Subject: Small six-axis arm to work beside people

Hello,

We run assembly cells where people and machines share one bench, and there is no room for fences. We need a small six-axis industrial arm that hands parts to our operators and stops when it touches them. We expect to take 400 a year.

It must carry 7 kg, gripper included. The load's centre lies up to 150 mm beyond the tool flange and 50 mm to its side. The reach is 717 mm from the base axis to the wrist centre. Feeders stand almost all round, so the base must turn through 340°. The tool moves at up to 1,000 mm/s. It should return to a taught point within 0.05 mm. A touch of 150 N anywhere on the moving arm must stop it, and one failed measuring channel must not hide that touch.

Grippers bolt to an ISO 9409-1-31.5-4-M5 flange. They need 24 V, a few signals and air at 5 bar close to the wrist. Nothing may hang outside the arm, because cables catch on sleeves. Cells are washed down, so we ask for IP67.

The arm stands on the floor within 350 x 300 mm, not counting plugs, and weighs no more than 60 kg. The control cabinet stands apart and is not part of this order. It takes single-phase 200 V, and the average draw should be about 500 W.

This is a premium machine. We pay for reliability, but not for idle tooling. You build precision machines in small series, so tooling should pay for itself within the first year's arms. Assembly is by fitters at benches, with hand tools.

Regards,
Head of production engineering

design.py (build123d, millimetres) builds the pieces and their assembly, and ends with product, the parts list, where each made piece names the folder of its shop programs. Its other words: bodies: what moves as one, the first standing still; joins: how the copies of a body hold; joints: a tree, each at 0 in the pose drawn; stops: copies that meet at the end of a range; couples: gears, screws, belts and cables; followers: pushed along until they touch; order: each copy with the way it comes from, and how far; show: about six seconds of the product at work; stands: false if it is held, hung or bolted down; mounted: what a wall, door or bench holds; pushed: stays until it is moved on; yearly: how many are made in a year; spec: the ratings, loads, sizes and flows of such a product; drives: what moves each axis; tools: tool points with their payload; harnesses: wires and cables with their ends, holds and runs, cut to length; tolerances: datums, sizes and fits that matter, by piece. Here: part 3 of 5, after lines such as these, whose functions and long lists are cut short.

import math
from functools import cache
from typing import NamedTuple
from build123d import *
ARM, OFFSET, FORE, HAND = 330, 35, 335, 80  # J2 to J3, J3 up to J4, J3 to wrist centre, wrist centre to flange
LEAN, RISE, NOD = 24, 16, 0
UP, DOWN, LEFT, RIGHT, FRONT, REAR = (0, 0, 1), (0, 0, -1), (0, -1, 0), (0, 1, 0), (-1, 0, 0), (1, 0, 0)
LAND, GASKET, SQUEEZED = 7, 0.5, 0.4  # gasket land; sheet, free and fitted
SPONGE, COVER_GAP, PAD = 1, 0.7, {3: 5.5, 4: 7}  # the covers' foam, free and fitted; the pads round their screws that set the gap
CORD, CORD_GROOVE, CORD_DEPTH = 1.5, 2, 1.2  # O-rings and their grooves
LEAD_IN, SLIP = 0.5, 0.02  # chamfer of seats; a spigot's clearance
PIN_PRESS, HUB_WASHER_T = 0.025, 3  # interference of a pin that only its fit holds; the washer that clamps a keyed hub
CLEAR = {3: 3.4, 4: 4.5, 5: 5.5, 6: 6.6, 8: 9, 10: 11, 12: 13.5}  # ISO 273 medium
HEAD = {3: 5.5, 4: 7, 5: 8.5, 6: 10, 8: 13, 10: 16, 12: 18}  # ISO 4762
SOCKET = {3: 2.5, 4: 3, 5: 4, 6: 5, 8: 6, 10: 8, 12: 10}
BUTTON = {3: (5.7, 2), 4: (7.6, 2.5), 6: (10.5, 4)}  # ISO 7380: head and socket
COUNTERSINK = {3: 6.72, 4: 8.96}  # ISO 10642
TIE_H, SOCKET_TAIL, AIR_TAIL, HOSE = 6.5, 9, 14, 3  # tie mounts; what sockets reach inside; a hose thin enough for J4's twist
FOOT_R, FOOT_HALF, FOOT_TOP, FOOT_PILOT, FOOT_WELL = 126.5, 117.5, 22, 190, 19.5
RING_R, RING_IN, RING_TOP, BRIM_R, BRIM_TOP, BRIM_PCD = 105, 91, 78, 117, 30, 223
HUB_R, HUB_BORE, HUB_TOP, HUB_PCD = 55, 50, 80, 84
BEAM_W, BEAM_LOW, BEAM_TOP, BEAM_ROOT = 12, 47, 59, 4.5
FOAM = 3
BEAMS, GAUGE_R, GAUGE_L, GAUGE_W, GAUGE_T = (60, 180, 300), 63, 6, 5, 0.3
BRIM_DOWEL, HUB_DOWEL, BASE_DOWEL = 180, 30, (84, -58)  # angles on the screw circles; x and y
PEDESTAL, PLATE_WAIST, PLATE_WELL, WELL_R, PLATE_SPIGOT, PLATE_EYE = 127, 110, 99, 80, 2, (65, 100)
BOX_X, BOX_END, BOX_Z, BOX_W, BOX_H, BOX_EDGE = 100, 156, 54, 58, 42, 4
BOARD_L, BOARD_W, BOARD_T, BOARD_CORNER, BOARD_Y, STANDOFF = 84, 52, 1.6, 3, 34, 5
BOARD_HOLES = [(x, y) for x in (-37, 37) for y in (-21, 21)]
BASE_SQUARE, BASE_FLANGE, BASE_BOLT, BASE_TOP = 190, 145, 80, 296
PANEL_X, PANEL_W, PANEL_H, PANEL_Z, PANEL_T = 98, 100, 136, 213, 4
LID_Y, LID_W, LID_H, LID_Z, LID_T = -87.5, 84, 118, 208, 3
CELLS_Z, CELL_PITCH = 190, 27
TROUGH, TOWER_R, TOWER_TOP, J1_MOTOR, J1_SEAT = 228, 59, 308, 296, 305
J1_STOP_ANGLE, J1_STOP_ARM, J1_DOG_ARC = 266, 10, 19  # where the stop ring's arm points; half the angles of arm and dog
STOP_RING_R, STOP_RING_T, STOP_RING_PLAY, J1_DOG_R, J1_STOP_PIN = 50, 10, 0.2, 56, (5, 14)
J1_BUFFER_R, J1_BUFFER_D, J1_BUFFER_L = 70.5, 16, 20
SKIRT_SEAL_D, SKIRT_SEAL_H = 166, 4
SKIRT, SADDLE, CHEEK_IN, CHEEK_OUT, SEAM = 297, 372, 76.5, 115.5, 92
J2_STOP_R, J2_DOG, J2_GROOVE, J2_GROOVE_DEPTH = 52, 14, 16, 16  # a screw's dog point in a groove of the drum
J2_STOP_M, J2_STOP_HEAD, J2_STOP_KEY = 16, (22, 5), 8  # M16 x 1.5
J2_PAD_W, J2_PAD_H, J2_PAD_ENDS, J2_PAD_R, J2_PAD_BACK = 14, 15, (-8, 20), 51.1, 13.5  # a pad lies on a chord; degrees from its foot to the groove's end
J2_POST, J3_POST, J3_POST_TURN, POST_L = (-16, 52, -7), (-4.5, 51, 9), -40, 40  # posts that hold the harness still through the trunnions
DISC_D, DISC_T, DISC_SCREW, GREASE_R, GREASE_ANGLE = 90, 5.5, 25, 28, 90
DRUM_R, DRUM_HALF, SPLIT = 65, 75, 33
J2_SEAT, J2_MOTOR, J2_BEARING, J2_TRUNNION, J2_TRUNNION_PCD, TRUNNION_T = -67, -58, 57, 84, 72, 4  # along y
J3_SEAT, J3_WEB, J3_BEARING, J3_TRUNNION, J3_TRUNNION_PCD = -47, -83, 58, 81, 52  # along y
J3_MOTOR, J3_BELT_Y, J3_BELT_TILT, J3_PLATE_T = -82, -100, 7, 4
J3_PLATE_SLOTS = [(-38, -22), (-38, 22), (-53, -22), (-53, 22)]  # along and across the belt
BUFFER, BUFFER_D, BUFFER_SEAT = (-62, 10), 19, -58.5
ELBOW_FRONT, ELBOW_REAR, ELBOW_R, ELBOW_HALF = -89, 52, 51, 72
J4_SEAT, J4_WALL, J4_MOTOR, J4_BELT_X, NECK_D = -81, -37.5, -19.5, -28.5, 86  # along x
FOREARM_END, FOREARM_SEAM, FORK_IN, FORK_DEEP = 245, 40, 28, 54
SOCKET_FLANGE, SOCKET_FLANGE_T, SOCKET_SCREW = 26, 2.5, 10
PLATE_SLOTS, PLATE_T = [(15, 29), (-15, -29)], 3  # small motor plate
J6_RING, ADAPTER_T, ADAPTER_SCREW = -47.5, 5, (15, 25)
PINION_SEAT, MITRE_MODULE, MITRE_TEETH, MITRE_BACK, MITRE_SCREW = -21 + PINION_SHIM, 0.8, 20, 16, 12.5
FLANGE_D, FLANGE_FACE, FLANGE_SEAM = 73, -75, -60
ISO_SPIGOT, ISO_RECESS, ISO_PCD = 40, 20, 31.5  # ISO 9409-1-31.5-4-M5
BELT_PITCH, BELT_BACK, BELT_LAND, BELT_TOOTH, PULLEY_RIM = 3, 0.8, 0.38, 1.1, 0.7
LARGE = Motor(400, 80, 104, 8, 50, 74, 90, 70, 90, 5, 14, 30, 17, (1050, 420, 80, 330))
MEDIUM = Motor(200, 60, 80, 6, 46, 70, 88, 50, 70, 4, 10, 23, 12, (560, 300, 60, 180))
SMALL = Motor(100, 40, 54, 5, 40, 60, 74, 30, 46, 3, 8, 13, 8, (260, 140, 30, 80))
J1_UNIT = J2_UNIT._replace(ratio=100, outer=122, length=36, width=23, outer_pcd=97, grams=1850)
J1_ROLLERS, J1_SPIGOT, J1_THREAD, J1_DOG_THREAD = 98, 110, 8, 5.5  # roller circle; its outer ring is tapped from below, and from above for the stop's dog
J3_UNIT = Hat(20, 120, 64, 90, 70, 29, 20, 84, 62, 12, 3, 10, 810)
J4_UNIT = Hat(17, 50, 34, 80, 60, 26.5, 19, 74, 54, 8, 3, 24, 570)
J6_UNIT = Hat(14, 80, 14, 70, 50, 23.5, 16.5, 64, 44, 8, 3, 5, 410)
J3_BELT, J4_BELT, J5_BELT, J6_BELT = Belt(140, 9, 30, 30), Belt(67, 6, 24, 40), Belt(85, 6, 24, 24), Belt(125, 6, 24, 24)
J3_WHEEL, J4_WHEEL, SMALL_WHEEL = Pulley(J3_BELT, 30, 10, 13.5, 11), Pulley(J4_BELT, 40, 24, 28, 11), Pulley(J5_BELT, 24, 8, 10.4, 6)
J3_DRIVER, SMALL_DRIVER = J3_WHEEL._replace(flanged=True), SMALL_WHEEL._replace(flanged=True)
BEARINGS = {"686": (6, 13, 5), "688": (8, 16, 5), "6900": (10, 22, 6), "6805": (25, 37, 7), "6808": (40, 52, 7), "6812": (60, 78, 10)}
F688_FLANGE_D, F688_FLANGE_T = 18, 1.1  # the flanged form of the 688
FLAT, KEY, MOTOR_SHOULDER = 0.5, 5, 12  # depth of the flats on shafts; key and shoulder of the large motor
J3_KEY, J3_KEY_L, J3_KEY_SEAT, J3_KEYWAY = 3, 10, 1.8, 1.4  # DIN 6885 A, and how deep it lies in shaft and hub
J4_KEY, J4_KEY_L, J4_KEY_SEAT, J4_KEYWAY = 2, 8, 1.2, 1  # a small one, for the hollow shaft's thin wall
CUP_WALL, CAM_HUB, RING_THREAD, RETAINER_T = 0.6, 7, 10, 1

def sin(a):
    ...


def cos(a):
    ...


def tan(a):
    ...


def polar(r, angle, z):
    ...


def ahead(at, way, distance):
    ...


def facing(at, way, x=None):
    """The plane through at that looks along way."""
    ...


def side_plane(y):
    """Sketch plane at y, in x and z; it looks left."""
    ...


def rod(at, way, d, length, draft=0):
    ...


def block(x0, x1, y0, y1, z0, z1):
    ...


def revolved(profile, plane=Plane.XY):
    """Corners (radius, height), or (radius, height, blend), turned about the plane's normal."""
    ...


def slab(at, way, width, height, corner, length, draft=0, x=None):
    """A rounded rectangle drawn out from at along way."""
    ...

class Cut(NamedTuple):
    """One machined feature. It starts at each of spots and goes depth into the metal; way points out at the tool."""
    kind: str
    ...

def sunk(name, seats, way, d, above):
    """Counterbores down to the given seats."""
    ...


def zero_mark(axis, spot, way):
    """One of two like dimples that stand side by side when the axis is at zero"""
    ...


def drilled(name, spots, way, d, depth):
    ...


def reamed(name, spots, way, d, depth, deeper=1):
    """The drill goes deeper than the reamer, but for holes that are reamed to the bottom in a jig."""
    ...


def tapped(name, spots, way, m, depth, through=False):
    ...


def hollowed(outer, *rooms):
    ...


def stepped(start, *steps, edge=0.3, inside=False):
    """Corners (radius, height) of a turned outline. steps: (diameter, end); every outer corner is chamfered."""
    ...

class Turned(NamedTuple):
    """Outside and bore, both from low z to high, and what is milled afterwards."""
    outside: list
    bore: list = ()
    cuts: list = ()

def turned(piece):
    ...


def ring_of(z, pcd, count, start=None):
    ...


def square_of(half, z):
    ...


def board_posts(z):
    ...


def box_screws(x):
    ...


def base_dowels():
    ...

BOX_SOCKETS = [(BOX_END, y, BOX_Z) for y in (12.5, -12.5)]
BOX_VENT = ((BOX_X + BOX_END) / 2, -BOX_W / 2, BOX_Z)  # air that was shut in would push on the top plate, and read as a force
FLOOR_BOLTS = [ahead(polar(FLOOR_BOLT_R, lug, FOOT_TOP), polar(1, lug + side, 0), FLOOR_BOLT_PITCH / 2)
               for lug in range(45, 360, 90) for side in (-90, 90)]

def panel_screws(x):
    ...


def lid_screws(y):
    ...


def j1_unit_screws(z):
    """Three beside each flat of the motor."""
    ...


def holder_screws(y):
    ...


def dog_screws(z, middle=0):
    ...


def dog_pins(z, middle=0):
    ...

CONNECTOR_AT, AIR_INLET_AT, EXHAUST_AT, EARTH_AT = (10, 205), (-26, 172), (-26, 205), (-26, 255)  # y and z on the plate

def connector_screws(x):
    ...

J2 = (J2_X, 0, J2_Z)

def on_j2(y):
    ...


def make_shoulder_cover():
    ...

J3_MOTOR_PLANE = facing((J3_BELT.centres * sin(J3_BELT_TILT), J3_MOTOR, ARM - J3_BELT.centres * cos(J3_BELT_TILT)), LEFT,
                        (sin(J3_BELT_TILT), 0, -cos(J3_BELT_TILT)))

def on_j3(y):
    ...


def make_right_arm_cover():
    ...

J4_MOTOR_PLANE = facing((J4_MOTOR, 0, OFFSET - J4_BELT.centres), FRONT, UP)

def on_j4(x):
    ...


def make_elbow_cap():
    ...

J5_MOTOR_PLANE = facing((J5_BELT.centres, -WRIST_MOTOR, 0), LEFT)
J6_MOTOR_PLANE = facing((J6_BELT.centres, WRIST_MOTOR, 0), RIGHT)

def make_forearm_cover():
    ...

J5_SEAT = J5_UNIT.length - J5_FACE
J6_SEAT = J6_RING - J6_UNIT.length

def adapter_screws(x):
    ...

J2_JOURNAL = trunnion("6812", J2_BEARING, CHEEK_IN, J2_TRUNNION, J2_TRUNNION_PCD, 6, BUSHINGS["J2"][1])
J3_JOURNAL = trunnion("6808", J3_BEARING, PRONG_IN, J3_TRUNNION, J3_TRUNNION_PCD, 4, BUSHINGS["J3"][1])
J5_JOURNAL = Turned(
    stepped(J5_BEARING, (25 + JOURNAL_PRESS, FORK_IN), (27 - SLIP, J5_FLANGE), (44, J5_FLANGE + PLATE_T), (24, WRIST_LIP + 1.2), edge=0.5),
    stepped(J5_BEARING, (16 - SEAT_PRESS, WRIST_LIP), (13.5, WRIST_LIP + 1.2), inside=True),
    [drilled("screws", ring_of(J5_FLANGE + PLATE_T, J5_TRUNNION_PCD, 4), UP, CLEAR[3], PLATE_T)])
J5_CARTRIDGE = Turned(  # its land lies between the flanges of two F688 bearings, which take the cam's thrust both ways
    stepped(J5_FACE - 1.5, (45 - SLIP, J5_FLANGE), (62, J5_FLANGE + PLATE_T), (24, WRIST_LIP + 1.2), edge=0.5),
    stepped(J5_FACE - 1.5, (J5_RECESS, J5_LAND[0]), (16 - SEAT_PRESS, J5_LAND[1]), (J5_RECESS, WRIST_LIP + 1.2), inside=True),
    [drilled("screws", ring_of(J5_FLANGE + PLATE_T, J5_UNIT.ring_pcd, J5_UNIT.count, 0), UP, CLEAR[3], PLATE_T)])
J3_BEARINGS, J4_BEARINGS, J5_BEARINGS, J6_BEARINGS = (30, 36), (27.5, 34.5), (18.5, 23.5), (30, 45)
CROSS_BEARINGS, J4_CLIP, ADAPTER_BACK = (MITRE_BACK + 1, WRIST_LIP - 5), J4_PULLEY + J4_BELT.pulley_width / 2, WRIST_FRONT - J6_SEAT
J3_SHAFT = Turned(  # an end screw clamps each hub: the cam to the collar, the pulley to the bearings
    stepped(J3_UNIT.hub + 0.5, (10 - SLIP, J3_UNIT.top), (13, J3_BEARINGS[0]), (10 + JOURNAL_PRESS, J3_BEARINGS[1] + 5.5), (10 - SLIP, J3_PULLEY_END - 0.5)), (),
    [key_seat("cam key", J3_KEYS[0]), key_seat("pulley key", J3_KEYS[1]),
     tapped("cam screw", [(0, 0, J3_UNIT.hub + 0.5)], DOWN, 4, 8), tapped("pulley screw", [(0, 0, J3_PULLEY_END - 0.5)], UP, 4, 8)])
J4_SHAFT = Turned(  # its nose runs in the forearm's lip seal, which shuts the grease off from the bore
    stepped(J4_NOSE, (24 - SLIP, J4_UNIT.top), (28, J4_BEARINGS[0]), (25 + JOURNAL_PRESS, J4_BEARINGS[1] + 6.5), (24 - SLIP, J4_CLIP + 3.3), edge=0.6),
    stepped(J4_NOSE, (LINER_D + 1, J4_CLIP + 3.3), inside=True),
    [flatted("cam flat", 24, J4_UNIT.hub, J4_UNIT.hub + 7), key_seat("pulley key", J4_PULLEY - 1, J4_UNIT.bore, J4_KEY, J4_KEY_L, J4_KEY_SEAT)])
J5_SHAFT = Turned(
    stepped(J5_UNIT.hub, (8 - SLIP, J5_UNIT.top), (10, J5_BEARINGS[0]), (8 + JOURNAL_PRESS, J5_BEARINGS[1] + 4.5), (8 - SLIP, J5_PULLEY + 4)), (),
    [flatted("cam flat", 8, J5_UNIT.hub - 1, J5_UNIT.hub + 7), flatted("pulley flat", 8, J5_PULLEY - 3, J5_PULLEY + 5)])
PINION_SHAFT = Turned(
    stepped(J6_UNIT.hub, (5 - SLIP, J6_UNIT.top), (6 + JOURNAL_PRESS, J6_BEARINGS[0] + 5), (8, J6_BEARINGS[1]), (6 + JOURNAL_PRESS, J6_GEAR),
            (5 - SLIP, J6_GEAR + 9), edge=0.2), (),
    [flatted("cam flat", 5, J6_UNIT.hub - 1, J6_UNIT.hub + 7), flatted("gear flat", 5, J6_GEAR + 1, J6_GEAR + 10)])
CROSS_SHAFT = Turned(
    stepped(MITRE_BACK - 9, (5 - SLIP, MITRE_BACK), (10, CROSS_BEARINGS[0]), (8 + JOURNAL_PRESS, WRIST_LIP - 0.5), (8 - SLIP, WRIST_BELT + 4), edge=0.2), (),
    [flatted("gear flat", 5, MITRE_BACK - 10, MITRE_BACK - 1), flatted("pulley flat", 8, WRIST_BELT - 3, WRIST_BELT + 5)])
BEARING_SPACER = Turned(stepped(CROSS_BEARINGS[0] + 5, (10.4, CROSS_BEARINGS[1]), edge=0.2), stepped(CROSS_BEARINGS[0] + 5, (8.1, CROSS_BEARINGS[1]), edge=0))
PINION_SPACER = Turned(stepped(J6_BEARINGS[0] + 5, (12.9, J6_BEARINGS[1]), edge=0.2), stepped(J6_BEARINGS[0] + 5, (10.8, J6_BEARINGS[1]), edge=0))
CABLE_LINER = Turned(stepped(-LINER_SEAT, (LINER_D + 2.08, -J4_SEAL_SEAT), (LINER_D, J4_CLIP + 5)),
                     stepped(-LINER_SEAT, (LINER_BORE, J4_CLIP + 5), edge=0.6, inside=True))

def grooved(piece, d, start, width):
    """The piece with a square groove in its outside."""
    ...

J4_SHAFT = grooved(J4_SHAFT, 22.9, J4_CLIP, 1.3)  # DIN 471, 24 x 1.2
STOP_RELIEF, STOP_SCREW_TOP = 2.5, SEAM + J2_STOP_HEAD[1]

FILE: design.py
J2_STOP_SCREW = grooved(Turned(  # its head is drawn down on the cheek, and takes the dog's moment off the thread
    stepped(DRUM_HALF - J2_GROOVE_DEPTH + 1, (J2_DOG, CHEEK_IN + 0.5), (J2_STOP_M, SEAM), (J2_STOP_HEAD[0], STOP_SCREW_TOP), edge=0.6), (),
    [Cut("mark", "socket", [(0, 0, STOP_SCREW_TOP)], UP, J2_STOP_KEY + 0.1, J2_STOP_HEAD[1] + 1)]), J2_DOG - 0.2, SEAM - STOP_RELIEF, STOP_RELIEF)
J6_ADAPTER = Turned(
    stepped(ADAPTER_BACK - ADAPTER_T, (69, ADAPTER_BACK), (13 - SLIP, J6_BEARINGS[0])),
    stepped(ADAPTER_BACK - ADAPTER_T, (J6_UNIT.ring, J6_UNIT.length), (10, J6_BEARINGS[0]), inside=True),
    [Cut("sink", "ring gear screws", ring_of(ADAPTER_BACK, J6_UNIT.ring_pcd, J6_UNIT.count, 0), UP, CLEAR[3], 3.5, COUNTERSINK[3]),
     tapped("wrist screws", [(y, z, ADAPTER_BACK) for _, y, z in adapter_screws(0)], UP, 3, ADAPTER_T, through=True)])
TOOL_FACE, FLANGE_SCREW_SEAT = -HAND - J6_SEAT, -2.2
TOOL_FLANGE = Turned(
    stepped(TOOL_FACE, (ISO_SPIGOT - SLIP, FLANGE_FACE - J6_SEAT), (FLANGE_D, J6_UNIT.top), edge=0.6),
    stepped(TOOL_FACE, (ISO_RECESS, TOOL_FACE + 6), (0, 0), (J6_UNIT.outer, J6_UNIT.top), edge=0.4, inside=True),
    [sunk("screw heads", ring_of(FLANGE_SCREW_SEAT, J6_UNIT.outer_pcd, J6_UNIT.count), DOWN, 6.5, FLANGE_SCREW_SEAT + J6_SEAT - FLANGE_FACE),
     drilled("screws", ring_of(FLANGE_SCREW_SEAT, J6_UNIT.outer_pcd, J6_UNIT.count), DOWN, CLEAR[3], -FLANGE_SCREW_SEAT),
     tapped("tool screws", ring_of(TOOL_FACE, ISO_PCD, 4), DOWN, 5, 5),
     reamed("tool pin", [(0, -ISO_PCD / 2, TOOL_FACE)], DOWN, 5, 5),
     zero_mark(6, (0, -FLANGE_D / 2, J6_UNIT.top - 3), LEFT)])
TOOL_FLANGE = grooved(TOOL_FLANGE, FLANGE_D - 0.8, FLANGE_SEAM - J6_SEAT, 1)
DISC_GROOVE, DISC_SCREW_SEAT, GREASE_AT = 1.2, 2.5, polar(GREASE_R, GREASE_ANGLE, DISC_T)
SHOULDER_DISC = grooved(Turned(stepped(0, (DISC_D - 0.1, DISC_T), edge=0.5), (), [
    sunk("screw heads", square_of(DISC_SCREW, DISC_SCREW_SEAT), UP, 8, DISC_T - DISC_SCREW_SEAT),
    drilled("screws", square_of(DISC_SCREW, DISC_SCREW_SEAT), UP, CLEAR[4], DISC_SCREW_SEAT),
    tapped("grease hole", [GREASE_AT], UP, 6, DISC_T, through=True)]), DISC_D - 2 * CORD_DEPTH, DISC_GROOVE, CORD_GROOVE)


def make_j2_trunnion():
    return turned(J2_JOURNAL)


def make_j3_trunnion():
    return turned(J3_JOURNAL)


def make_j5_trunnion():
    return turned(J5_JOURNAL)


def make_j5_cartridge():
    return turned(J5_CARTRIDGE)


def make_j3_shaft():
    return turned(J3_SHAFT)


def make_j4_shaft():
    return turned(J4_SHAFT)


def make_j5_shaft():
    return turned(J5_SHAFT)


def make_pinion_shaft():
    return turned(PINION_SHAFT)


def make_cross_shaft():
    return turned(CROSS_SHAFT)


def make_bearing_spacer():
    return turned(BEARING_SPACER)


def make_pinion_spacer():
    return turned(PINION_SPACER)


def make_j2_stop_screw():
    with BuildPart() as screw:
        add(turned(J2_STOP_SCREW))
        with BuildSketch(Plane.XY.offset(STOP_SCREW_TOP)):
            RegularPolygon(J2_STOP_KEY / 2, 6, major_radius=False)
        extrude(amount=-J2_STOP_HEAD[1], mode=Mode.SUBTRACT)
    return screw.part


def make_cable_liner():
    return turned(CABLE_LINER)


def make_j6_adapter():
    return turned(J6_ADAPTER)


def make_tool_flange():
    return turned(TOOL_FLANGE)


def make_shoulder_disc():
    return turned(SHOULDER_DISC)


# ================================================================ motor plates and gaskets
def motor_plate(motor, reach, width, slots, thickness):
    """The slots let the motor slide along x, to tension its belt."""
    with BuildPart() as plate:
        with BuildSketch():
            with Locations((sum(reach) / 2, 0)):
                RectangleRounded(reach[1] - reach[0], width, motor.square / 8)
            Circle(motor.pilot / 2 + 0.1, mode=Mode.SUBTRACT)
            with PolarLocations(motor.pcd / 2, 4, 45):
                Circle(motor.screw / 2, mode=Mode.SUBTRACT)
            with Locations(*slots):
                SlotCenterToCenter(3, CLEAR[4], mode=Mode.SUBTRACT)
        extrude(amount=thickness)
    return plate.part


def make_j3_motor_plate():
    return motor_plate(MEDIUM, (-61, 30), 60, J3_PLATE_SLOTS, J3_PLATE_T)


@cache
def make_small_motor_plate():
    return motor_plate(SMALL, (-22, 22), 70, PLATE_SLOTS, PLATE_T)


def retainer(unit, bearing):
    """Clamped under the ring gear, it keeps the input bearings in their seat when the aluminium is warm."""
    with BuildPart() as washer:
        with BuildSketch():
            Circle(unit.ring / 2 - 0.2)
            Circle(BEARINGS[bearing][1] / 2 - 2, mode=Mode.SUBTRACT)
            with PolarLocations(unit.ring_pcd / 2, unit.count):
                Circle(CLEAR[unit.screw] / 2, mode=Mode.SUBTRACT)
        extrude(amount=RETAINER_T)
    return washer.part


def make_j3_retainer():
    return retainer(J3_UNIT, "6900")


def make_j4_retainer():
    return retainer(J4_UNIT, "6805")


def make_sensor_seal():
    """Closed-cell foam, squeezed by a third: it shuts the gap over the sensor's ring and carries next to no force."""
    with BuildPart() as ring:
        with BuildSketch():
            Circle(BOX_X - 1)
            Circle(RING_IN + 1, mode=Mode.SUBTRACT)
        extrude(amount=FOAM)
    return ring.part


def make_valve_gasket():
    with BuildPart() as sheet:
        with BuildSketch():
            RectangleRounded(44, 15, 2)
            with GridLocations(12, 0, 4, 1):
                Circle(CLEAR[3] / 2, mode=Mode.SUBTRACT)
        extrude(amount=GASKET)
    return sheet.part


def gasket(cover, plane):
    """The print of a cover's machined face, in closed-cell foam: soft enough to seal between screws that stand far apart."""
    land = max((f for f in cover.faces().filter_by(plane) if abs(plane.to_local_coords(f.center()).Z) < SPONGE), key=lambda f: f.area)
    with BuildPart() as sheet:
        flat = plane.to_local_coords(land)
        extrude(flat.moved(Location((0, 0, -flat.center().Z))), amount=SPONGE, dir=UP)
    return sheet.part


def make_shoulder_gasket():
    return gasket(make_shoulder_cover(), side_plane(SEAM))


@cache
def make_arm_gasket():
    return gasket(make_right_arm_cover(), side_plane(SEAM))


def make_elbow_gasket():
    return gasket(make_elbow_cap(), facing((ELBOW_REAR, 0, 0), REAR))


@cache
def make_forearm_gasket():
    return gasket(make_forearm_cover(), side_plane(FOREARM_SEAM))


def frame_gasket(width, height, opening, holes, hole, thickness):
    with BuildPart() as sheet:
        with BuildSketch():
            RectangleRounded(width, height, 5)
            RectangleRounded(*opening, 8, mode=Mode.SUBTRACT)
            with Locations(*holes):
                Circle(hole / 2, mode=Mode.SUBTRACT)
        extrude(amount=thickness)
    return sheet.part


def make_lid_gasket():
    return frame_gasket(LID_W - 0.5, LID_H - 0.5, (62, 106), [(x, z - LID_Z) for x, _, z in lid_screws(0)], PAD[4], SPONGE)


def make_connector_gasket():
    return frame_gasket(PANEL_W, PANEL_H, (76, 114), [(y, z - PANEL_Z) for _, y, z in panel_screws(0)], CLEAR[4], GASKET)


@cache
def make_sensor_board():
    with BuildPart() as board:
        with BuildSketch():
            RectangleRounded(BOARD_L, BOARD_W, BOARD_CORNER)
            with Locations(*BOARD_HOLES):
                Circle(3.2 / 2, mode=Mode.SUBTRACT)
        extrude(amount=BOARD_T)
    return board.part


# ================================================================ bought: servo motors, flange face on z = 0 and shaft up
POWER_PLUG, ENCODER_PLUG = (10.3, 7.3, 6.5), (8.4, 5.4, 5)  # Micro-Fit 2x3 and DF11 2x3 cavities
SHOULDERS = {LARGE: MOTOR_SHOULDER, MEDIUM: J3_MOTOR - J3_BELT_Y - J3_WHEEL.reach}  # of the keyed shafts
END_THREADS = {LARGE: (6, 13), MEDIUM: (4, 8)}


def motor_outline(motor, notched):
    with BuildSketch() as section:
        Rectangle(motor.square, motor.square)
        Circle(motor.corner / 2, mode=Mode.INTERSECT)
        room = HEAD[motor.screw] + 1
        with PolarLocations(motor.pcd / 2, 4, 45):
            Circle((room if notched else CLEAR[motor.screw]) / 2, mode=Mode.SUBTRACT)
            if notched:
                Rectangle(2 * room, 4 * room, align=(Align.MIN, Align.CENTER), mode=Mode.SUBTRACT)
    return section.sketch


def motor_sockets(motor):
    """Mouths of the power and the encoder socket; they look along +x."""
    return [(0.4 * motor.square, y, -(motor.brake + motor.length) / 2) for y in (-5, 6)]


@cache
def make_motor_stator(motor):
    with BuildPart() as case:
        extrude(motor_outline(motor, False), amount=-motor.flange)
        extrude(motor_outline(motor, True), amount=-motor.stator)
        add(revolved([(0, 0), *stepped(-1, (motor.pilot - SLIP, 2.5))[1:], (0, 2.5)]))
        add(rod((0, 0, -motor.flange - 2), DOWN, motor.square / 2 + 1, motor.stator), mode=Mode.SUBTRACT)
        Cylinder(motor.journal / 2 + 0.025, 2 * motor.length, mode=Mode.SUBTRACT)
    return case.part


@cache
def make_motor_brake(motor):
    with BuildPart() as brake:
        extrude(Plane.XY.offset(-motor.stator) * motor_outline(motor, True), amount=motor.stator - motor.brake)
        Cylinder(motor.journal / 2 + 0.025, 2 * motor.length, mode=Mode.SUBTRACT)
    return brake.part


@cache
def make_motor_encoder(motor):
    height = motor.length - motor.brake
    with BuildPart() as cap:
        add(revolved([(0, -motor.length), (0.37 * motor.square, -motor.length, 2), (0.38 * motor.square, -motor.brake), (0, -motor.brake)]))
        add(slab((0.2 * motor.square, 0, -motor.length), UP, 0.4 * motor.square, 23, 0.5, height))
        add(rod((0, 0, -motor.brake), DOWN, motor.journal + 2, 6), mode=Mode.SUBTRACT)
        for mouth, (wide, high, deep) in zip(motor_sockets(motor), (POWER_PLUG, ENCODER_PLUG)):
            add(slab(mouth, FRONT, wide, high, 0.2, deep), mode=Mode.SUBTRACT)
    return cap.part


@cache
def make_motor_rotor(motor):
    with BuildPart() as rotor:
        add(turned(Turned(stepped(-motor.brake - 5, (motor.journal, 2 - motor.stator), (motor.square / 2, -motor.flange - 2.1),
                                  *([(motor.journal, SHOULDERS[motor])] if motor in SHOULDERS else []), (motor.shaft - SLIP, motor.reach)))))
        if motor is LARGE:
            add(slab((0, 0, (MOTOR_SHOULDER + motor.reach) / 2), REAR, KEY, 16, 2.4, motor.shaft / 2 + 2))
        if motor is MEDIUM:
            add(slab((0, 0, J3_MOTOR - J3_BELT_Y - 2), REAR, J3_KEY, J3_KEY_L, 1.4, motor.shaft / 2 + J3_KEY - J3_KEY_SEAT))
        if motor in END_THREADS:
            add(rod((0, 0, motor.reach), DOWN, *END_THREADS[motor]), mode=Mode.SUBTRACT)
        else:
            add(block(motor.shaft / 2 - FLAT, 10, -10, 10, 4, 40), mode=Mode.SUBTRACT)
    return rotor.part


# ================================================================ bought: strain wave reducers, seat on z = 0
# Their teeth, rollers and seals are not drawn, and the elliptical cam is round
def holes(spots, way, d, depth):
    return [rod(spot, way, d, depth) for spot in spots]


def outer_holes(unit, z):
    return ring_of(z, unit.outer_pcd, unit.count, 0 if unit.count == 12 else None)


def ring_holes(unit, z):
    return ring_of(z, unit.ring_pcd, unit.count, 0)


def make_flexspline(unit):
    """The flanged flexspline with the outer ring of the crossed roller bearing."""
    cup, race = unit.cup / 2, unit.ring / 2 + 0.03
    with BuildPart() as part:
        add(revolved([*stepped(0, (unit.outer - SLIP, unit.width), edge=0.5), (race, unit.width), (race, 12), (race + 3, 9), (race, 6), (race, 2.5),
                      (cup, 2.5), (cup, unit.top), (cup - CUP_WALL, unit.top), (cup - CUP_WALL, 0)]))
        add(holes(outer_holes(unit, 0), UP, unit.screw if unit is J6_UNIT else CLEAR[unit.screw], unit.width), mode=Mode.SUBTRACT)
    return part.part


def make_ring_gear(unit):
    """The circular spline with the inner ring and the rollers."""
    teeth, race, recess = unit.cup / 2 + 0.1, unit.ring / 2, unit.cup / 2 + 1
    with BuildPart() as part:
        add(revolved([(teeth, 3), (race, 3), (race, 6), (race + 3, 9), (race, 12), *stepped(12, (unit.ring - SLIP, unit.length))[1:],
                      (recess, unit.length), (recess, unit.top), (teeth, unit.top)]))
        add(holes(ring_holes(unit, unit.length), DOWN, unit.screw, RING_THREAD), mode=Mode.SUBTRACT)
    return part.part

def j1_race(play):
    """The line between the two rings of J1's bearing, from below."""
    ring, rollers = J1_UNIT.ring / 2 + play, J1_ROLLERS / 2 + play
    return [(ring, 3 - 10 * play), (ring, 9.5 - 10 * play), (rollers, 9.5 - 10 * play), (rollers, 12), (rollers + 3, 15), (rollers, 18)]


J1_DOG_HOLES = dog_screws(J1_UNIT.width, J1_STOP_ANGLE - 180), dog_pins(J1_UNIT.width, J1_STOP_ANGLE - 180)


def make_j1_flexspline():
    unit, cup, race = J1_UNIT, J1_UNIT.cup / 2, j1_race(0.03)[::-1]
    with BuildPart() as part:
        add(revolved([*stepped(0, (J1_SPIGOT - SLIP, TOWER_TOP - J1_SEAT + 0.5), (unit.outer, unit.width), edge=0.5), (race[0][0], unit.width), *race,
                      (cup, race[-1][1]), (cup, unit.top), (cup - CUP_WALL, unit.top), (cup - CUP_WALL, 0)]))
        add(holes(j1_unit_screws(0), UP, unit.screw, J1_THREAD), mode=Mode.SUBTRACT)
        for spots, d in zip(J1_DOG_HOLES, (4, J1_STOP_PIN[0])):
            add(holes(spots, DOWN, d, J1_DOG_THREAD), mode=Mode.SUBTRACT)
    return part.part


def make_j1_ring_gear():
    unit, ledge = J1_UNIT, J1_UNIT.width + 0.5
    teeth, recess = unit.cup / 2 + 0.1, unit.cup / 2 + 1
    with BuildPart() as part:
        add(revolved([(teeth, 3), *j1_race(0), (J1_ROLLERS / 2, ledge), ((unit.ring - SLIP) / 2, ledge), *stepped(ledge, (unit.ring - SLIP, unit.length))[2:],
                      (recess, unit.length), (recess, unit.top), (teeth, unit.top)]))
        add(holes(ring_holes(unit, unit.length), DOWN, unit.screw, RING_THREAD), mode=Mode.SUBTRACT)
    return part.part


def keyed_cam(cup, low, high, hub):
    """A wave generator for the keyed shaft of the large motor."""
    end = hub + LARGE.reach - MOTOR_SHOULDER + 0.5
    with BuildPart() as cam:
        add(rod((0, 0, low), UP, cup - 2 * CUP_WALL - 0.1, high - low))
        add(rod((0, 0, hub), UP, 26, max(high, end) - hub))
        add(rod((0, 0, end), UP, 20, 20), mode=Mode.SUBTRACT)
        Cylinder(LARGE.shaft / 2, 80, mode=Mode.SUBTRACT)
        add(block(0, LARGE.shaft / 2 + 2.3, -KEY / 2 - 0.01, KEY / 2 + 0.01, -5, 40), mode=Mode.SUBTRACT)
    return cam.part


def j3_keyway():
    return block(0, J3_UNIT.bore / 2 + J3_KEYWAY, -J3_KEY / 2, J3_KEY / 2, -40, 40)


def make_wave_generator(unit):
    if unit.bore == LARGE.shaft:
        return keyed_cam(unit.cup, unit.hub + CAM_HUB, unit.top, MOTOR_SHOULDER + J2_SEAT - J2_MOTOR)
    with BuildPart() as cam:
        add(turned(Turned(stepped(unit.hub, (unit.bore + 10, unit.hub + CAM_HUB), (unit.cup - 2 * CUP_WALL - 0.1, unit.top)))))
        Cylinder(unit.bore / 2, 80, mode=Mode.SUBTRACT)
        add(j3_keyway() if unit is J3_UNIT else rod((0, 0, unit.hub + CAM_HUB / 2), REAR, 3, unit.bore / 2 + 6), mode=Mode.SUBTRACT)
    return cam.part


# ================================================================ bought: belts, pulleys, gears, bearings and seals
def pitch_radius(teeth):
    return teeth * BELT_PITCH / (2 * math.pi)


@cache
def make_pulley(pulley):
    """The teeth are centred on z = 0, with the hub below. Set screws lie along +x and +y; J3's have a keyway instead, J4's one with a screw over it."""
    tip, half = pitch_radius(pulley.teeth) - BELT_LAND, pulley.belt.pulley_width / 2
    with BuildPart() as wheel:
        with BuildSketch():
            Circle(tip)
            with PolarLocations(tip, pulley.teeth):
                SlotOverall(2.6, 2.1, mode=Mode.SUBTRACT)
        extrude(amount=half, both=True)
        for way in (UP, DOWN) if pulley.flanged else ():
            add(rod(ahead((0, 0, 0), way, half - PULLEY_RIM), way, 2 * tip + 3, PULLEY_RIM))
        add(rod((0, 0, 0), DOWN, pulley.hub, pulley.reach))
        if pulley.belt is J3_BELT:  # thicker over the keyway
            add(rod((0, 0, 0), DOWN, pulley.hub + 3, pulley.reach - 1))
        Cylinder(pulley.bore / 2, 40, mode=Mode.SUBTRACT)
        add(j3_keyway() if pulley.belt is J3_BELT else [rod((0, 0, 0), way, 3, tip + 1) for way in pulley.screws], mode=Mode.SUBTRACT)
        if pulley is J4_WHEEL:
            add(block(0, pulley.bore / 2 + J4_KEYWAY, -J4_KEY / 2, J4_KEY / 2, -20, 20), mode=Mode.SUBTRACT)
    return wheel.part


def make_belt(belt):
    """Round the driven pulley at the origin and the motor's pulley on +x."""
    big, small = pitch_radius(belt.driven), pitch_radius(belt.driver)
    slant = math.asin((big - small) / belt.centres)
    wrap, run = big * (math.pi / 2 + slant), belt.centres * math.cos(slant)

    def point(s, out):
        """s along the pitch line from the far side of the driven pulley, either way round."""
        side, s = math.copysign(1, s), abs(s)
        if s < wrap + run:
            turn, on = min(s, wrap) / big, max(s - wrap, 0)
            return on * math.sin(turn) - (big + out) * math.cos(turn), side * (on * math.cos(turn) + (big + out) * math.sin(turn))
        turn = wrap / big + (s - wrap - run) / small
        return belt.centres - (small + out) * math.cos(turn), side * (small + out) * math.sin(turn)

    tooth = [(-1, -BELT_LAND), (-0.45, -BELT_LAND - BELT_TOOTH), (0.45, -BELT_LAND - BELT_TOOTH), (1, -BELT_LAND)]
    back = [point(s, BELT_BACK) for s in (-wrap, 0, wrap, wrap + run, belt.teeth * BELT_PITCH / 2, -wrap - run)]
    with BuildPart() as band:
        with BuildSketch():
            with BuildLine():
                ThreePointArc(*back[:3])
                Line(back[2], back[3])
                ThreePointArc(*back[3:])
                Line(back[5], back[0])
            make_face()
            corners = [point((k - belt.teeth // 2) * BELT_PITCH + u, out) for k in range(belt.teeth) for u, out in tooth]
            add(Face(Wire.make_polygon(corners[::-1])), mode=Mode.SUBTRACT)
        extrude(amount=belt.width / 2, both=True)
    return band.part


@cache
def make_mitre_gear():
    """The cone's apex is the origin, and the hub lies up z."""
    r, pitch = MITRE_MODULE * MITRE_TEETH / 2, 360 / MITRE_TEETH
    flank = [(40, 0.31), (42.5, 0.29), (45, 0.235), (47, 0.165), (49, 0.085)]  # cone angle, half thickness in pitches
    tooth = [(cone, -half) for cone, half in flank] + flank[::-1]
    with BuildPart() as gear:
        add(Solid.make_loft([Wire.make_polygon([polar(z * tan(cone), (k + 0.25 + half) * pitch, z) for k in range(MITRE_TEETH) for cone, half in tooth])
                             for z in (4, r + 1.5)], ruled=True))
        add(revolved([(4.5, 6.3), (6.3, 4.5), (r + 1, r - 1), (r - 1.2, r + 1.2), (4.5, r + 1.2)]), mode=Mode.INTERSECT)
        add(revolved([(2.5, 6.3), (4.5, 6.3), (6, r + 1), (6, MITRE_BACK), (2.5, MITRE_BACK)]))
        add(rod((0, 0, MITRE_SCREW), REAR, 3, 7), mode=Mode.SUBTRACT)
    return gear.part


@cache
def make_bearing_ring(number, outer):
    bore, outside, width = BEARINGS[number]
    race = bore + 0.32 * (outside - bore)
    return turned(Turned(stepped(0, (outside if outer else race, width), edge=0.3 * outer), stepped(0, (race + 0.1 if outer else bore, width), edge=0)))


def make_flanged_ring():
    """The outer ring of an F688, with its flange on z = 0."""
    with BuildPart() as ring:
        add(make_bearing_ring("688", True))
        with BuildSketch():
            Circle(F688_FLANGE_D / 2)
            Circle(BEARINGS["688"][1] / 2 - 1, mode=Mode.SUBTRACT)
        extrude(amount=F688_FLANGE_T)
    return ring.part


def make_shaft_seal(bore, outside, width):
    """The air side lies on z = 0."""
    section = [(0.93, 0), (1, 0.1), (1, 0.9), (0.93, 1), (0.75, 1), (0.72, 0.28), (0.35, 0.28), (0.35, 0.95), (0.23, 0.95), (0, 0.72), (0.2, 0.28), (0.22, 0)]
    return hollowed(revolved([((bore + a * (outside - bore)) / 2, b * width) for a, b in section]))


def make_skirt_seal():
    """Pressed into the base's rim, z = 0; its lip is drawn 0.3 into the shoulder's skirt, on which it runs."""
    r, lip = SKIRT_SEAL_D / 2, SKIRT - BASE_TOP + 0.3
    return hollowed(revolved([(r - 3, -SKIRT_SEAL_H), (r - 0.4, -SKIRT_SEAL_H), (r, 0.6 - SKIRT_SEAL_H), (r, -1.5), (r - 1.8, -1.5),
                              (r + 0.6, lip - 0.4), (r, lip), (r - 3, -1.5)]))


def make_o_ring():
    with BuildPart() as ring:
        Torus((DISC_D - CORD) / 2, CORD / 2)
    return ring.part


def make_circlip():
    with BuildPart() as clip:
        with BuildSketch():
            with Locations((-0.6, 0)):
                Circle(13.85)
            with Locations((13.4, 0)):
                RectangleRounded(4.8, 10, 1.5)
            Circle(22.9 / 2, mode=Mode.SUBTRACT)
            with Locations((13.4, 0)):
                Rectangle(8, 1.5, mode=Mode.SUBTRACT)
            with Locations((13.5, 2.8), (13.5, -2.8)):
                Circle(1, mode=Mode.SUBTRACT)
        extrude(amount=1.2)
    return clip.part


def make_buffer():
    r = BUFFER_D / 2
    return socketed([(0, -11), (4, -11), (4, 0), (r, 0), (r, 12, 2), (7, 12), (7, 11), (HEAD[8] / 2, 11), (HEAD[8] / 2, 12), (0, 12)], SOCKET[8], 4.5)


@cache
def make_j1_buffer():
    r = J1_BUFFER_D / 2
    return hollowed(revolved([*shank(5, 6), (2.5, 0), (r, 0), (r, J1_BUFFER_L, 1), (0, J1_BUFFER_L)]))


@cache
def make_stop_pad():
    """The dog meets its flat end; the round one bears on the end of the groove."""
    face, back = J2_PAD_ENDS
    with BuildPart() as pad:
        with BuildSketch():
            with Locations((back - J2_PAD_W / 2, 0)):
                Circle(J2_PAD_W / 2)
                Rectangle(back - face - J2_PAD_W / 2, J2_PAD_W, align=(Align.MAX, Align.CENTER))
        extrude(amount=J2_PAD_H)
    return pad.part


@cache
def make_key(size, length):
    with BuildPart() as key:
        with BuildSketch():
            SlotOverall(length, size)
        extrude(amount=size)
    return key.part


def make_bushing(bore, outside, length):
    """Its flange lies on z = 0."""
    r, rim = bore / 2, outside / 2
    return hollowed(revolved([(r, 2 - length, 1.4), (rim - 0.4, 2 - length), (rim, 3 - length), (rim, 0), (rim + 3, 0), (rim + 3, 2, 1), (r, 2, 3)]))


# ================================================================ bought: fasteners; the head bears on z = 0
def socketed(profile, across, depth):
    with BuildPart() as screw:
        add(revolved(profile))
        with BuildSketch(Plane.XY.offset(profile[-1][1])):
            RegularPolygon(across / 2, 6, major_radius=False)
        extrude(amount=-depth, mode=Mode.SUBTRACT)
    return screw.part


def shank(m, length):
    tip = min(0.12 * m, 0.6)
    return [(0, -length), (m / 2 - tip, -length), (m / 2, tip - length)]


@cache
def make_cap_screw(m, length):
    r = HEAD[m] / 2
    return socketed([*shank(m, length), (m / 2, 0), (r, 0), (r, 0.9 * m), (r - 0.1 * m, m), (0, m)], SOCKET[m], 0.55 * m)


@cache
def make_button_screw(m, length):
    r, height = BUTTON[m][0] / 2, 0.55 * m
    return socketed([*shank(m, length), (m / 2, 0), (r, 0), (r, 0.15 * height), (0.8 * r, 0.65 * height, 0.8 * r), (0.45 * r, height), (0, height)],
                    BUTTON[m][1], 0.6 * height)


@cache
def make_countersunk_screw(m, length):
    return socketed([*shank(m, length), (m / 2, (m - COUNTERSINK[m]) / 2), (COUNTERSINK[m] / 2, 0), (0, 0)], (m + 1) / 2, 0.4 * m)


@cache
def make_set_screw(m, length):
    return socketed([*shank(m, length), (m / 2, 0), (0, 0)], m / 2, 0.4 * length)


@cache
def make_air_plug():
    return socketed([*shank(5, 4), (2.5, 0), (4, 0), (4, 4), (3.5, 4.5), (0, 4.5)], 2.5, 2.5)


@cache
def make_washer(bore, outside, thickness):
    return turned(Turned(stepped(0, (outside, thickness), edge=0), stepped(0, (bore, thickness), edge=0)))


def make_hub_washer():
    hole, sink = CLEAR[4] / 2, COUNTERSINK[4] / 2
    return hollowed(revolved([(hole, 0), (8, 0), (8, HUB_WASHER_T, 1), (sink, HUB_WASHER_T), (hole, HUB_WASHER_T - sink + hole)]))


@cache
def make_dowel(d, length, oversize=0, thread=0):
    """A thread in its upper end takes a puller."""
    return hollowed(turned(Turned(stepped(0, (d + oversize, length), edge=0.5))), *[rod((0, 0, length), DOWN, thread, 1.5 * thread)] if thread else [])


@cache
def make_standoff(m, length, thread):
    with BuildPart() as post:
        with BuildSketch():
            RegularPolygon(HEAD[m] / 2, 6, major_radius=False)
        extrude(amount=length)
        add(rod((0, 0, 0), DOWN, m, 2 * m))
        add(rod((0, 0, length), DOWN, m, thread), mode=Mode.SUBTRACT)
    return post.part


# ================================================================ bought: electrics and air
def hexagon_fitting(profile, across, height):
    with BuildPart() as fitting:
        with BuildSketch():
            RegularPolygon(across / 2, 6, major_radius=False, rotation=30)
            Circle(across / 4, mode=Mode.SUBTRACT)
        extrude(amount=height)
        add(revolved(profile))
    return fitting.part


M12_SOCKET = [(0, -SOCKET_TAIL), (8, -SOCKET_TAIL), (8, 0), (7.5, 0), (7.5, 14), (6, 14), (6, 7), (4.1, 7), (4.1, 13), (0, 13)]


@cache
def make_m12_socket():
    """Panel socket, IEC 61076-2-101, with an M16 x 1.5 mounting thread."""
    return hexagon_fitting(M12_SOCKET, 19, 3.5)


def make_tool_socket():
    """IEC 61076-2-101 on a square flange."""
    with BuildPart() as socket:
        add(slab((0, 0, 0), UP, SOCKET_FLANGE, SOCKET_FLANGE, 3, SOCKET_FLANGE_T))
        add(revolved(M12_SOCKET))
        add([slab((0, 0, -SOCKET_TAIL), UP, 5.4, 12.4, 0.2, 5), *holes(square_of(SOCKET_SCREW, 0), UP, CLEAR[3], SOCKET_FLANGE_T)], mode=Mode.SUBTRACT)
    return socket.part


def make_sensor_vent():
    """Air passes its membrane and the holes under its cap; water does not"""
    body = hexagon_fitting([(2, -7), (4, -7), (4, 0), (5.5, 0), (5.5, 7, 1), (0, 7), (0, 5.5), (2, 5.5)], 12, 3)
    return hollowed(body, rod((-6, 0, 4.3), REAR, 1.5, 12))


def make_air_inlet():
    return hexagon_fitting([(HOSE / 2, -AIR_TAIL), (4.5, -AIR_TAIL), (4.5, -6), (5, -6), (5, 14), (2, 14), (2, 2), (1.25, 2), (1.25, -2),
                            (HOSE / 2, -2)], 14, 5)


def make_exhaust_vent():
    """The solenoid valve vents into the arm, and this lets that air out at the base"""
    return hexagon_fitting([(2.5, -6), (5, -6), (5, 0), (6, 0), (6, 12), (2.5, 12)], 14, 5)


def make_earth_nut():
    with BuildPart() as nut:
        with BuildSketch():
            RegularPolygon(7 / 2, 6, major_radius=False)
            Circle(4 / 2, mode=Mode.SUBTRACT)
        extrude(amount=3.2)
    return nut.part


CONNECTOR_TAIL, CONNECTOR_MODULES = 14, [(-18, 28.3, 7.3, 6.5), (0, 26.4, 5.4, 5), (18, 31.4, 6.9, 6.5)]  # phases, encoders, brakes and tool


def make_base_connector():
    """Bulkhead housing with a frame of three contact modules"""
    with BuildPart() as housing:
        add(slab((0, 0, 0), UP, 43, 93, 4, 4))
        add(slab((0, 0, 0), UP, 43, 73, 5, 29))
        add(slab((0, 0, 10), UP, 37, 67, 3, 19), mode=Mode.SUBTRACT)
        add(slab((0, 0, -CONNECTOR_TAIL), UP, 34, 57, 2, CONNECTOR_TAIL + 24))
        add([rod((21 * way[0], y, 18), way, 5, 6) for way in (FRONT, REAR) for y in (-22, 22)])
        add(holes([(y - CONNECTOR_AT[0], z - CONNECTOR_AT[1], 0) for _, y, z in connector_screws(0)], UP, CLEAR[4], 4), mode=Mode.SUBTRACT)
        for y, wide, high, deep in CONNECTOR_MODULES:
            add([slab((0, y, -CONNECTOR_TAIL), UP, wide, high, 0.2, deep), slab((0, y, 24), DOWN, 28, 12, 1, 8)], mode=Mode.SUBTRACT)
    return housing.part


CELL_D, CELL_L, CASE_W, CASE_CAP, CASE_L, CASE_TAB = 26.2, 50, 58, 3, 55.5, 1.5
CASE_HEADER = (15, -15, -CASE_L - 5)


def make_battery_case():
    """Its rim is flush with the lid's face, z = 0"""
    with BuildPart() as case:
        add(slab((0, 0, 0), DOWN, CASE_W, CASE_W, 9, CASE_L))
        add(slab((0, 34, 0), UP, 40, 13, 1, CASE_TAB))
        add(slab((0, -30.75, 0), UP, 40, 6.5, 1, CASE_TAB))  # lip that rests on the base below the window
        add(slab(CASE_HEADER, UP, 17, 8, 1, 5))
        add([slab((0, 0, 0), DOWN, CASE_W - 3, CASE_W - 3, 8, CASE_CAP), slab(CASE_HEADER, UP, 14.4, 5.4, 0.2, 5)], mode=Mode.SUBTRACT)
        add(holes(square_of(CELL_PITCH / 2, 0), DOWN, CELL_D + 0.3, CASE_CAP + CELL_L), mode=Mode.SUBTRACT)
        add(holes([(x, z - CELLS_Z, 0) for x, _, z in holder_screws(0)], UP, CLEAR[3], 2), mode=Mode.SUBTRACT)
    return case.part


def make_battery_cap():
    return hollowed(slab((0, 0, 0), DOWN, CASE_W - 3, CASE_W - 3, 8, CASE_CAP))


@cache
def make_cell():
    """IEC LR14"""
    return turned(Turned(stepped(-CELL_L / 2, (CELL_D, CELL_L / 2 - 1.5), (7, CELL_L / 2))))


VALVE_H, COIL_HEADER = 18, 16


def make_valve():
    """It hangs under z = 0, with its two outlets up; air comes in at the front and the coil's leads from below"""
    with BuildPart() as valve:
        add(slab((0, 0, 0), DOWN, 44, 15, 1, VALVE_H))
        add(holes([(x, 0, 0) for x in (-18, -6, 6, 18)], DOWN, 3, 7), mode=Mode.SUBTRACT)
        add([rod((-22, 0, -VALVE_H + 5), REAR, HOSE, 10), slab((COIL_HEADER, 0, -VALVE_H), UP, 4.9, 6.2, 0.2, 5)], mode=Mode.SUBTRACT)
    return valve.part


@cache
def make_tie_mount():
    """The bundle lies along x over the saddle"""
    with BuildPart() as saddle:
        add(slab((0, 0, 0), UP, 10, 13, 3, TIE_H))
        add(block(-2.5, 2.5, -7, 7, 3.5, 5.3), mode=Mode.SUBTRACT)
        add([rod((0, 0, 0), UP, CLEAR[4], 2), rod((0, 0, 2), UP, 8, TIE_H)], mode=Mode.SUBTRACT)
    return saddle.part


@cache
def make_gauge():
    return hollowed(slab((0, 0, 0), UP, GAUGE_L, GAUGE_W, 0.5, GAUGE_T))


# ================================================================ assembly, step by step
# Every screw, set screw, plug and socket goes in with medium thread locker, which also seals it. Reducer faces, trunnion
# flanges, the base's foot and the pedestal's joints are closed with liquid gasket. Neither is listed as a join
# The pedestal, with its gauges and boards, is calibrated and exchanged as one unit.
PLACES, BODIES, JOINS = {}, {}, []


class Body:
    """What moves as one. Its pieces are placed in the frame of its link, and each placing is a step of the order."""

    def __init__(self, name, frame):
        self.name, self.frame, self.copies = name, frame, BODIES.setdefault(name, [])

    def at(self, point):
        return [round(v, 4) for v in (self.frame * Pos(Vector(point))).position]

    def way(self, way):
        return [round(v, 7) for v in (self.frame * Pos(Vector(way))).position - self.frame.position]

    def add(self, name, *planes):
        known, count = PLACES.setdefault(name, []), len(planes) or 1
        known += [self.frame * plane.location for plane in planes or [Plane.XY]]
        self.copies += [f"{name}-{len(known) - k}" for k in reversed(range(count))]
        return self.copies[-count:]

    def add_with(self, other, name, plane):
        """A piece of this body that is placed in the other's frame."""
        return self.add(name, Plane(self.frame.inverse() * other.frame * plane.location))

    def step(self, copies, way, travel):
        return {"put": copies, "from": self.way(way), "travel": travel}

    def put(self, name, way, travel, *planes, pressed=None):
        copies = self.add(name, *planes)
        JOINS.extend([copy, pressed, "press"] for copy in copies if pressed)
        return self.step(copies, way, travel)

    def group(self, name, way, travel, *steps):
        return [{"group": name, "steps": list(steps)}, self.step(["@" + name], way, travel)]

    def stand(self, name, spots, way, travel=120, pressed=None):
        return self.put(name, way, travel, *[facing(spot, tuple(way)) for spot in spots], pressed=pressed)

    def screws(self, m, length, spots, way, kind="Screw"):
        return self.stand(f"{kind} M{m}x{length}", spots, way)

    def tie_mount(self, spot, way, along):
        return [self.put("Tie mount", way, 100, facing(spot, way, along)), self.screws(4, 8, [ahead(spot, way, 2)], way, "Button screw")]

    def harness_post(self, foot, along):
        return [self.stand("Harness post", [foot], RIGHT), *self.tie_mount(ahead(foot, RIGHT, POST_L), RIGHT, along)]

    def set_screw(self, plane, z, bore, flat=FLAT):
        return self.put("Set screw M3x4", plane.x_dir, 15, Plane(plane.from_local_coords((bore / 2 - flat + 4, 0, z)), plane.z_dir, plane.x_dir))

    def key(self, plane, z, name="Key", floor=J3_UNIT.bore / 2 - J3_KEY_SEAT):
        return self.put(name, plane.x_dir, 10, Plane(plane.from_local_coords((floor, 0, z)), plane.z_dir, plane.x_dir))

    def end_screw(self, plane, z, way):
        spot = tuple(plane.offset(z).origin)
        return [self.stand("Hub washer", [spot], way), self.screws(4, 10, [ahead(spot, way, HUB_WASHER_T)], way, "Countersunk screw")]

    def pulley(self, pulley, plane, z):
        wheel = self.put(pulley.name, plane.z_dir, 120, plane.offset(z))
        if pulley.belt is J3_BELT:
            return [wheel, *self.end_screw(plane, z + J3_BELT.pulley_width / 2, plane.z_dir)]
        return [wheel, self.set_screw(plane, z, pulley.bore), self.set_screw(Plane(plane.origin, plane.y_dir, plane.z_dir), z, pulley.bore, 0)]

    def cover(self, name, gasket, plane, way, m, length, screws, place=Plane.XY):
        """plane: the casting's face, as the gasket was drawn on it."""
        middle = plane.offset(COVER_GAP / 2 * plane.z_dir.dot(Vector(way)) - SPONGE / 2)
        return [self.put(gasket, way, 40, middle), self.put(name, way, 60, place), self.screws(m, length, screws, way)]


ARM_FRAME = Pos(J2) * Rot(0, LEAN, 0)
ELBOW_FRAME = ARM_FRAME * Pos(0, 0, ARM) * Rot(0, RISE - LEAN, 0)
FOREARM_FRAME = ELBOW_FRAME * Pos(-FORE, 0, OFFSET)
WRIST_FRAME = FOREARM_FRAME * Rot(0, NOD, 0)
base, shoulder, j1_rotor, j1_stop = [Body(name, Location()) for name in ("base", "shoulder", "J1 rotor", "J1 stop")]
arm, j2_rotor, j3_rotor, j3_input = [Body(name, ARM_FRAME) for name in ("lower arm", "J2 rotor", "J3 rotor", "J3 input")]
elbow, j4_rotor, j4_input = [Body(name, ELBOW_FRAME) for name in ("elbow", "J4 rotor", "J4 input")]
forearm, j5_rotor, j5_input, j6_rotor = [Body(name, FOREARM_FRAME) for name in ("forearm", "J5 rotor", "J5 input", "J6 rotor")]
wrist, j6_cross, j6_input, flange = [Body(name, WRIST_FRAME) for name in ("wrist", "J6 cross shaft", "J6 input", "flange")]
J1_PLANE, J2_PLANE, J3_PLANE = Plane.XY.offset(J1_SEAT), side_plane(J2_SEAT), facing(on_j3(J3_SEAT), LEFT)
J4_PLANE, J5_PLANE, J6_PLANE = facing(on_j4(J4_SEAT), REAR, DOWN), side_plane(J5_SEAT), facing((J6_SEAT, 0, 0), REAR, LEFT)
RING_PLANES = {1: J1_PLANE, 2: facing(on_j2(J2_SEAT), LEFT), 3: J3_PLANE, 4: J4_PLANE, 5: J5_PLANE, 6: J6_PLANE}
MOTOR_PLANES = {  # x: the way its sockets look
    1: Plane.XY.offset(J1_MOTOR), 2: facing((0, J2_MOTOR, 0), LEFT, UP), 3: J3_MOTOR_PLANE,
    4: J4_MOTOR_PLANE, 5: facing(J5_MOTOR_PLANE.origin, LEFT, DOWN), 6: J6_MOTOR_PLANE}
MOTORS = {1: LARGE, 2: LARGE, 3: MEDIUM, 4: SMALL, 5: SMALL, 6: SMALL}


def placed(plane, points):
    return [tuple(plane.from_local_coords(p)) for p in points]


def first(*copies):
    return {"put": [copy for some in copies for copy in some]}


def bearing(number, plane, z, outer, housing, inner, shaft):
    rings = outer.add(f"Bearing {number} outer ring", plane.offset(z)) + inner.add_with(outer, f"Bearing {number} inner ring", plane.offset(z))
    JOINS.extend([ring, seat, "press"] for ring, seat in zip(rings, (housing, shaft)) if seat)
    return rings


def servo(axis, link, rotor, shaft_plane):
    name = f"Motor {MOTORS[axis].watts} W"
    return first(*[link.add(f"{name} {part}", MOTOR_PLANES[axis]) for part in ("stator", "brake", "encoder")], rotor.add(f"{name} rotor", shaft_plane))


def motor_screws(axis, link, length):
    motor, plane = MOTORS[axis], MOTOR_PLANES[axis]
    return link.screws(motor.screw, length, placed(plane, ring_of(-motor.flange, motor.pcd, 4)), -plane.z_dir)


def reducer(axis, link, plane, other):
    return link.add(f"J{axis} flexspline", plane) + other.add(f"J{axis} ring gear", RING_PLANES[axis])


def flexspline_screws(link, unit, plane, length):
    return link.screws(unit.screw, length, placed(plane, outer_holes(unit, unit.width)), plane.z_dir)


def direct_drive(axis, link, rotor, seat, other):
    """Motor, reducer, and last the wave generator, which enters the flexspline at its toothed end."""
    plane, end = MOTOR_PLANES[axis], LARGE.reach + 0.5
    return [link.step(servo(axis, link, rotor, plane)["put"], -plane.z_dir, 220),
            motor_screws(axis, link, 16),
            link.step(reducer(axis, link, seat, other), plane.z_dir, 50),
            rotor.put(f"J{axis} wave generator", plane.z_dir, 40, Plane(seat.origin, plane.x_dir, plane.z_dir)),
            rotor.put("Cam washer", plane.z_dir, 30, plane.offset(end)),
            rotor.screws(6, 12, placed(plane, [(0, 0, end + 1.6)]), plane.z_dir)]


def belt_drive(axis, link, rotor, plate, belt, driven):
    """The motor comes on its slotted plate with the belt, which slides on to the plain pulley. driven: that pulley's middle, x toward the motor."""
    # The screws in the slots stay loose until the belt is tensioned
    small, out = MOTORS[axis] is SMALL, plate.z_dir * (-1 if axis == 4 else 1)
    name, slots, thickness = ("Small motor plate", PLATE_SLOTS, PLATE_T) if small else ("J3 motor plate", J3_PLATE_SLOTS, J3_PLATE_T)
    phase = 180 / belt.driver * (belt.teeth % 2)
    shaft = Plane(plate.origin, plate.x_dir * cos(phase) + plate.y_dir * sin(phase), plate.z_dir)
    seats = placed(plate, [(x, y, 0 if axis == 4 else thickness) for x, y in slots])
    return [*link.group(f"J{axis} motor", out, 130,
                        servo(axis, link, rotor, shaft),
                        link.put(name, plate.z_dir, 30, plate),
                        motor_screws(axis, link, 8 if small else 10),
                        *rotor.pulley(SMALL_DRIVER if small else J3_DRIVER, shaft, plate.to_local_coords(driven.origin).Z),
                        link.put(f"J{axis} belt", plate.z_dir, 30, driven)),
            link.stand("Washer M4", seats, out),
            link.screws(4, 10 if small else 12, [ahead(seat, out, 0.8) for seat in seats], out)]


BOARD_Z = FOOT_WELL + STANDOFF
# Each channel reads every beam in both planes: six bridges for three forces and three moments. The two halves of a bridge lie on opposite faces,
# so bending adds, and strain along the beam (a warm hub) cancels. The channels' foils lie side by side.
GAUGES = {
    channel: [[facing(ahead(ahead(polar(GAUGE_R, beam, (BEAM_LOW + BEAM_TOP) / 2), across, side * BEAM_W / 4), way, face * size / 2),
                      tuple(Vector(way) * face), polar(1, beam, 0)) for face in (side, -side)]
              for beam in BEAMS for flank in [polar(1, beam + 90, 0)] for way, across, size in ((UP, flank, BEAM_TOP - BEAM_LOW), (flank, UP, BEAM_W))]
    for channel, side in ((1, -1), (2, 1))}
FOILS = [foil for bridges in GAUGES.values() for bridge in bridges for foil in bridge]
JOINS += [[f"Strain gauge-{k + 1}", "Sensor body-1", "glue"] for k in range(len(FOILS))] + [["Sensor seal-1", "Sensor body-1", "glue"]]
PEDESTAL_STEPS = [
    first(base.add("Foot")),
    base.stand("Floor bolt", FLOOR_BOLTS, UP),
    base.stand("Standoff", board_posts(BOARD_Z - STANDOFF), UP),
    base.put("Sensor board", UP, 20, *[Plane((0, y, BOARD_Z)) for y in (BOARD_Y, -BOARD_Y)]),
    base.screws(3, 5, board_posts(BOARD_Z + BOARD_T), UP),
    *base.group("force sensor", UP, 40,
                first(base.add("Sensor body")),
                base.stand("Dowel 5x16", [polar(BRIM_PCD / 2, BRIM_DOWEL, BRIM_TOP - 16)], UP, pressed="Sensor body-1"),
                *[{"put": base.add("Strain gauge", foil), "path": [base.way(foil.z_dir * 8), [0, 0, -40 if foil.z_dir.Z < -0.5 else 40]]} for foil in FOILS],
                base.put("Sensor box", REAR, 40),
                base.screws(4, 50, box_screws(BOX_X + 45), REAR),
                base.stand("Sensor vent", [BOX_VENT], LEFT),
                base.stand("Sensor socket", BOX_SOCKETS, REAR)),
    base.screws(6, 20, ring_of(BRIM_TOP, BRIM_PCD, 8), UP),
    base.put("Sensor seal", UP, 20, Plane.XY.offset((RING_TOP + HUB_TOP - FOAM) / 2)),
    base.stand("Dowel 8x20", [polar(HUB_PCD / 2, HUB_DOWEL, HUB_TOP - 13)], UP, pressed="Sensor body-1"),
    base.put("Top plate", UP, 20),
    base.screws(10, 35, ring_of(PLATE_WELL, HUB_PCD, 6, 0), UP),
    base.stand("Dowel 8x20", [ahead(spot, DOWN, 13) for spot in base_dowels()], UP, pressed="Top plate-1")]
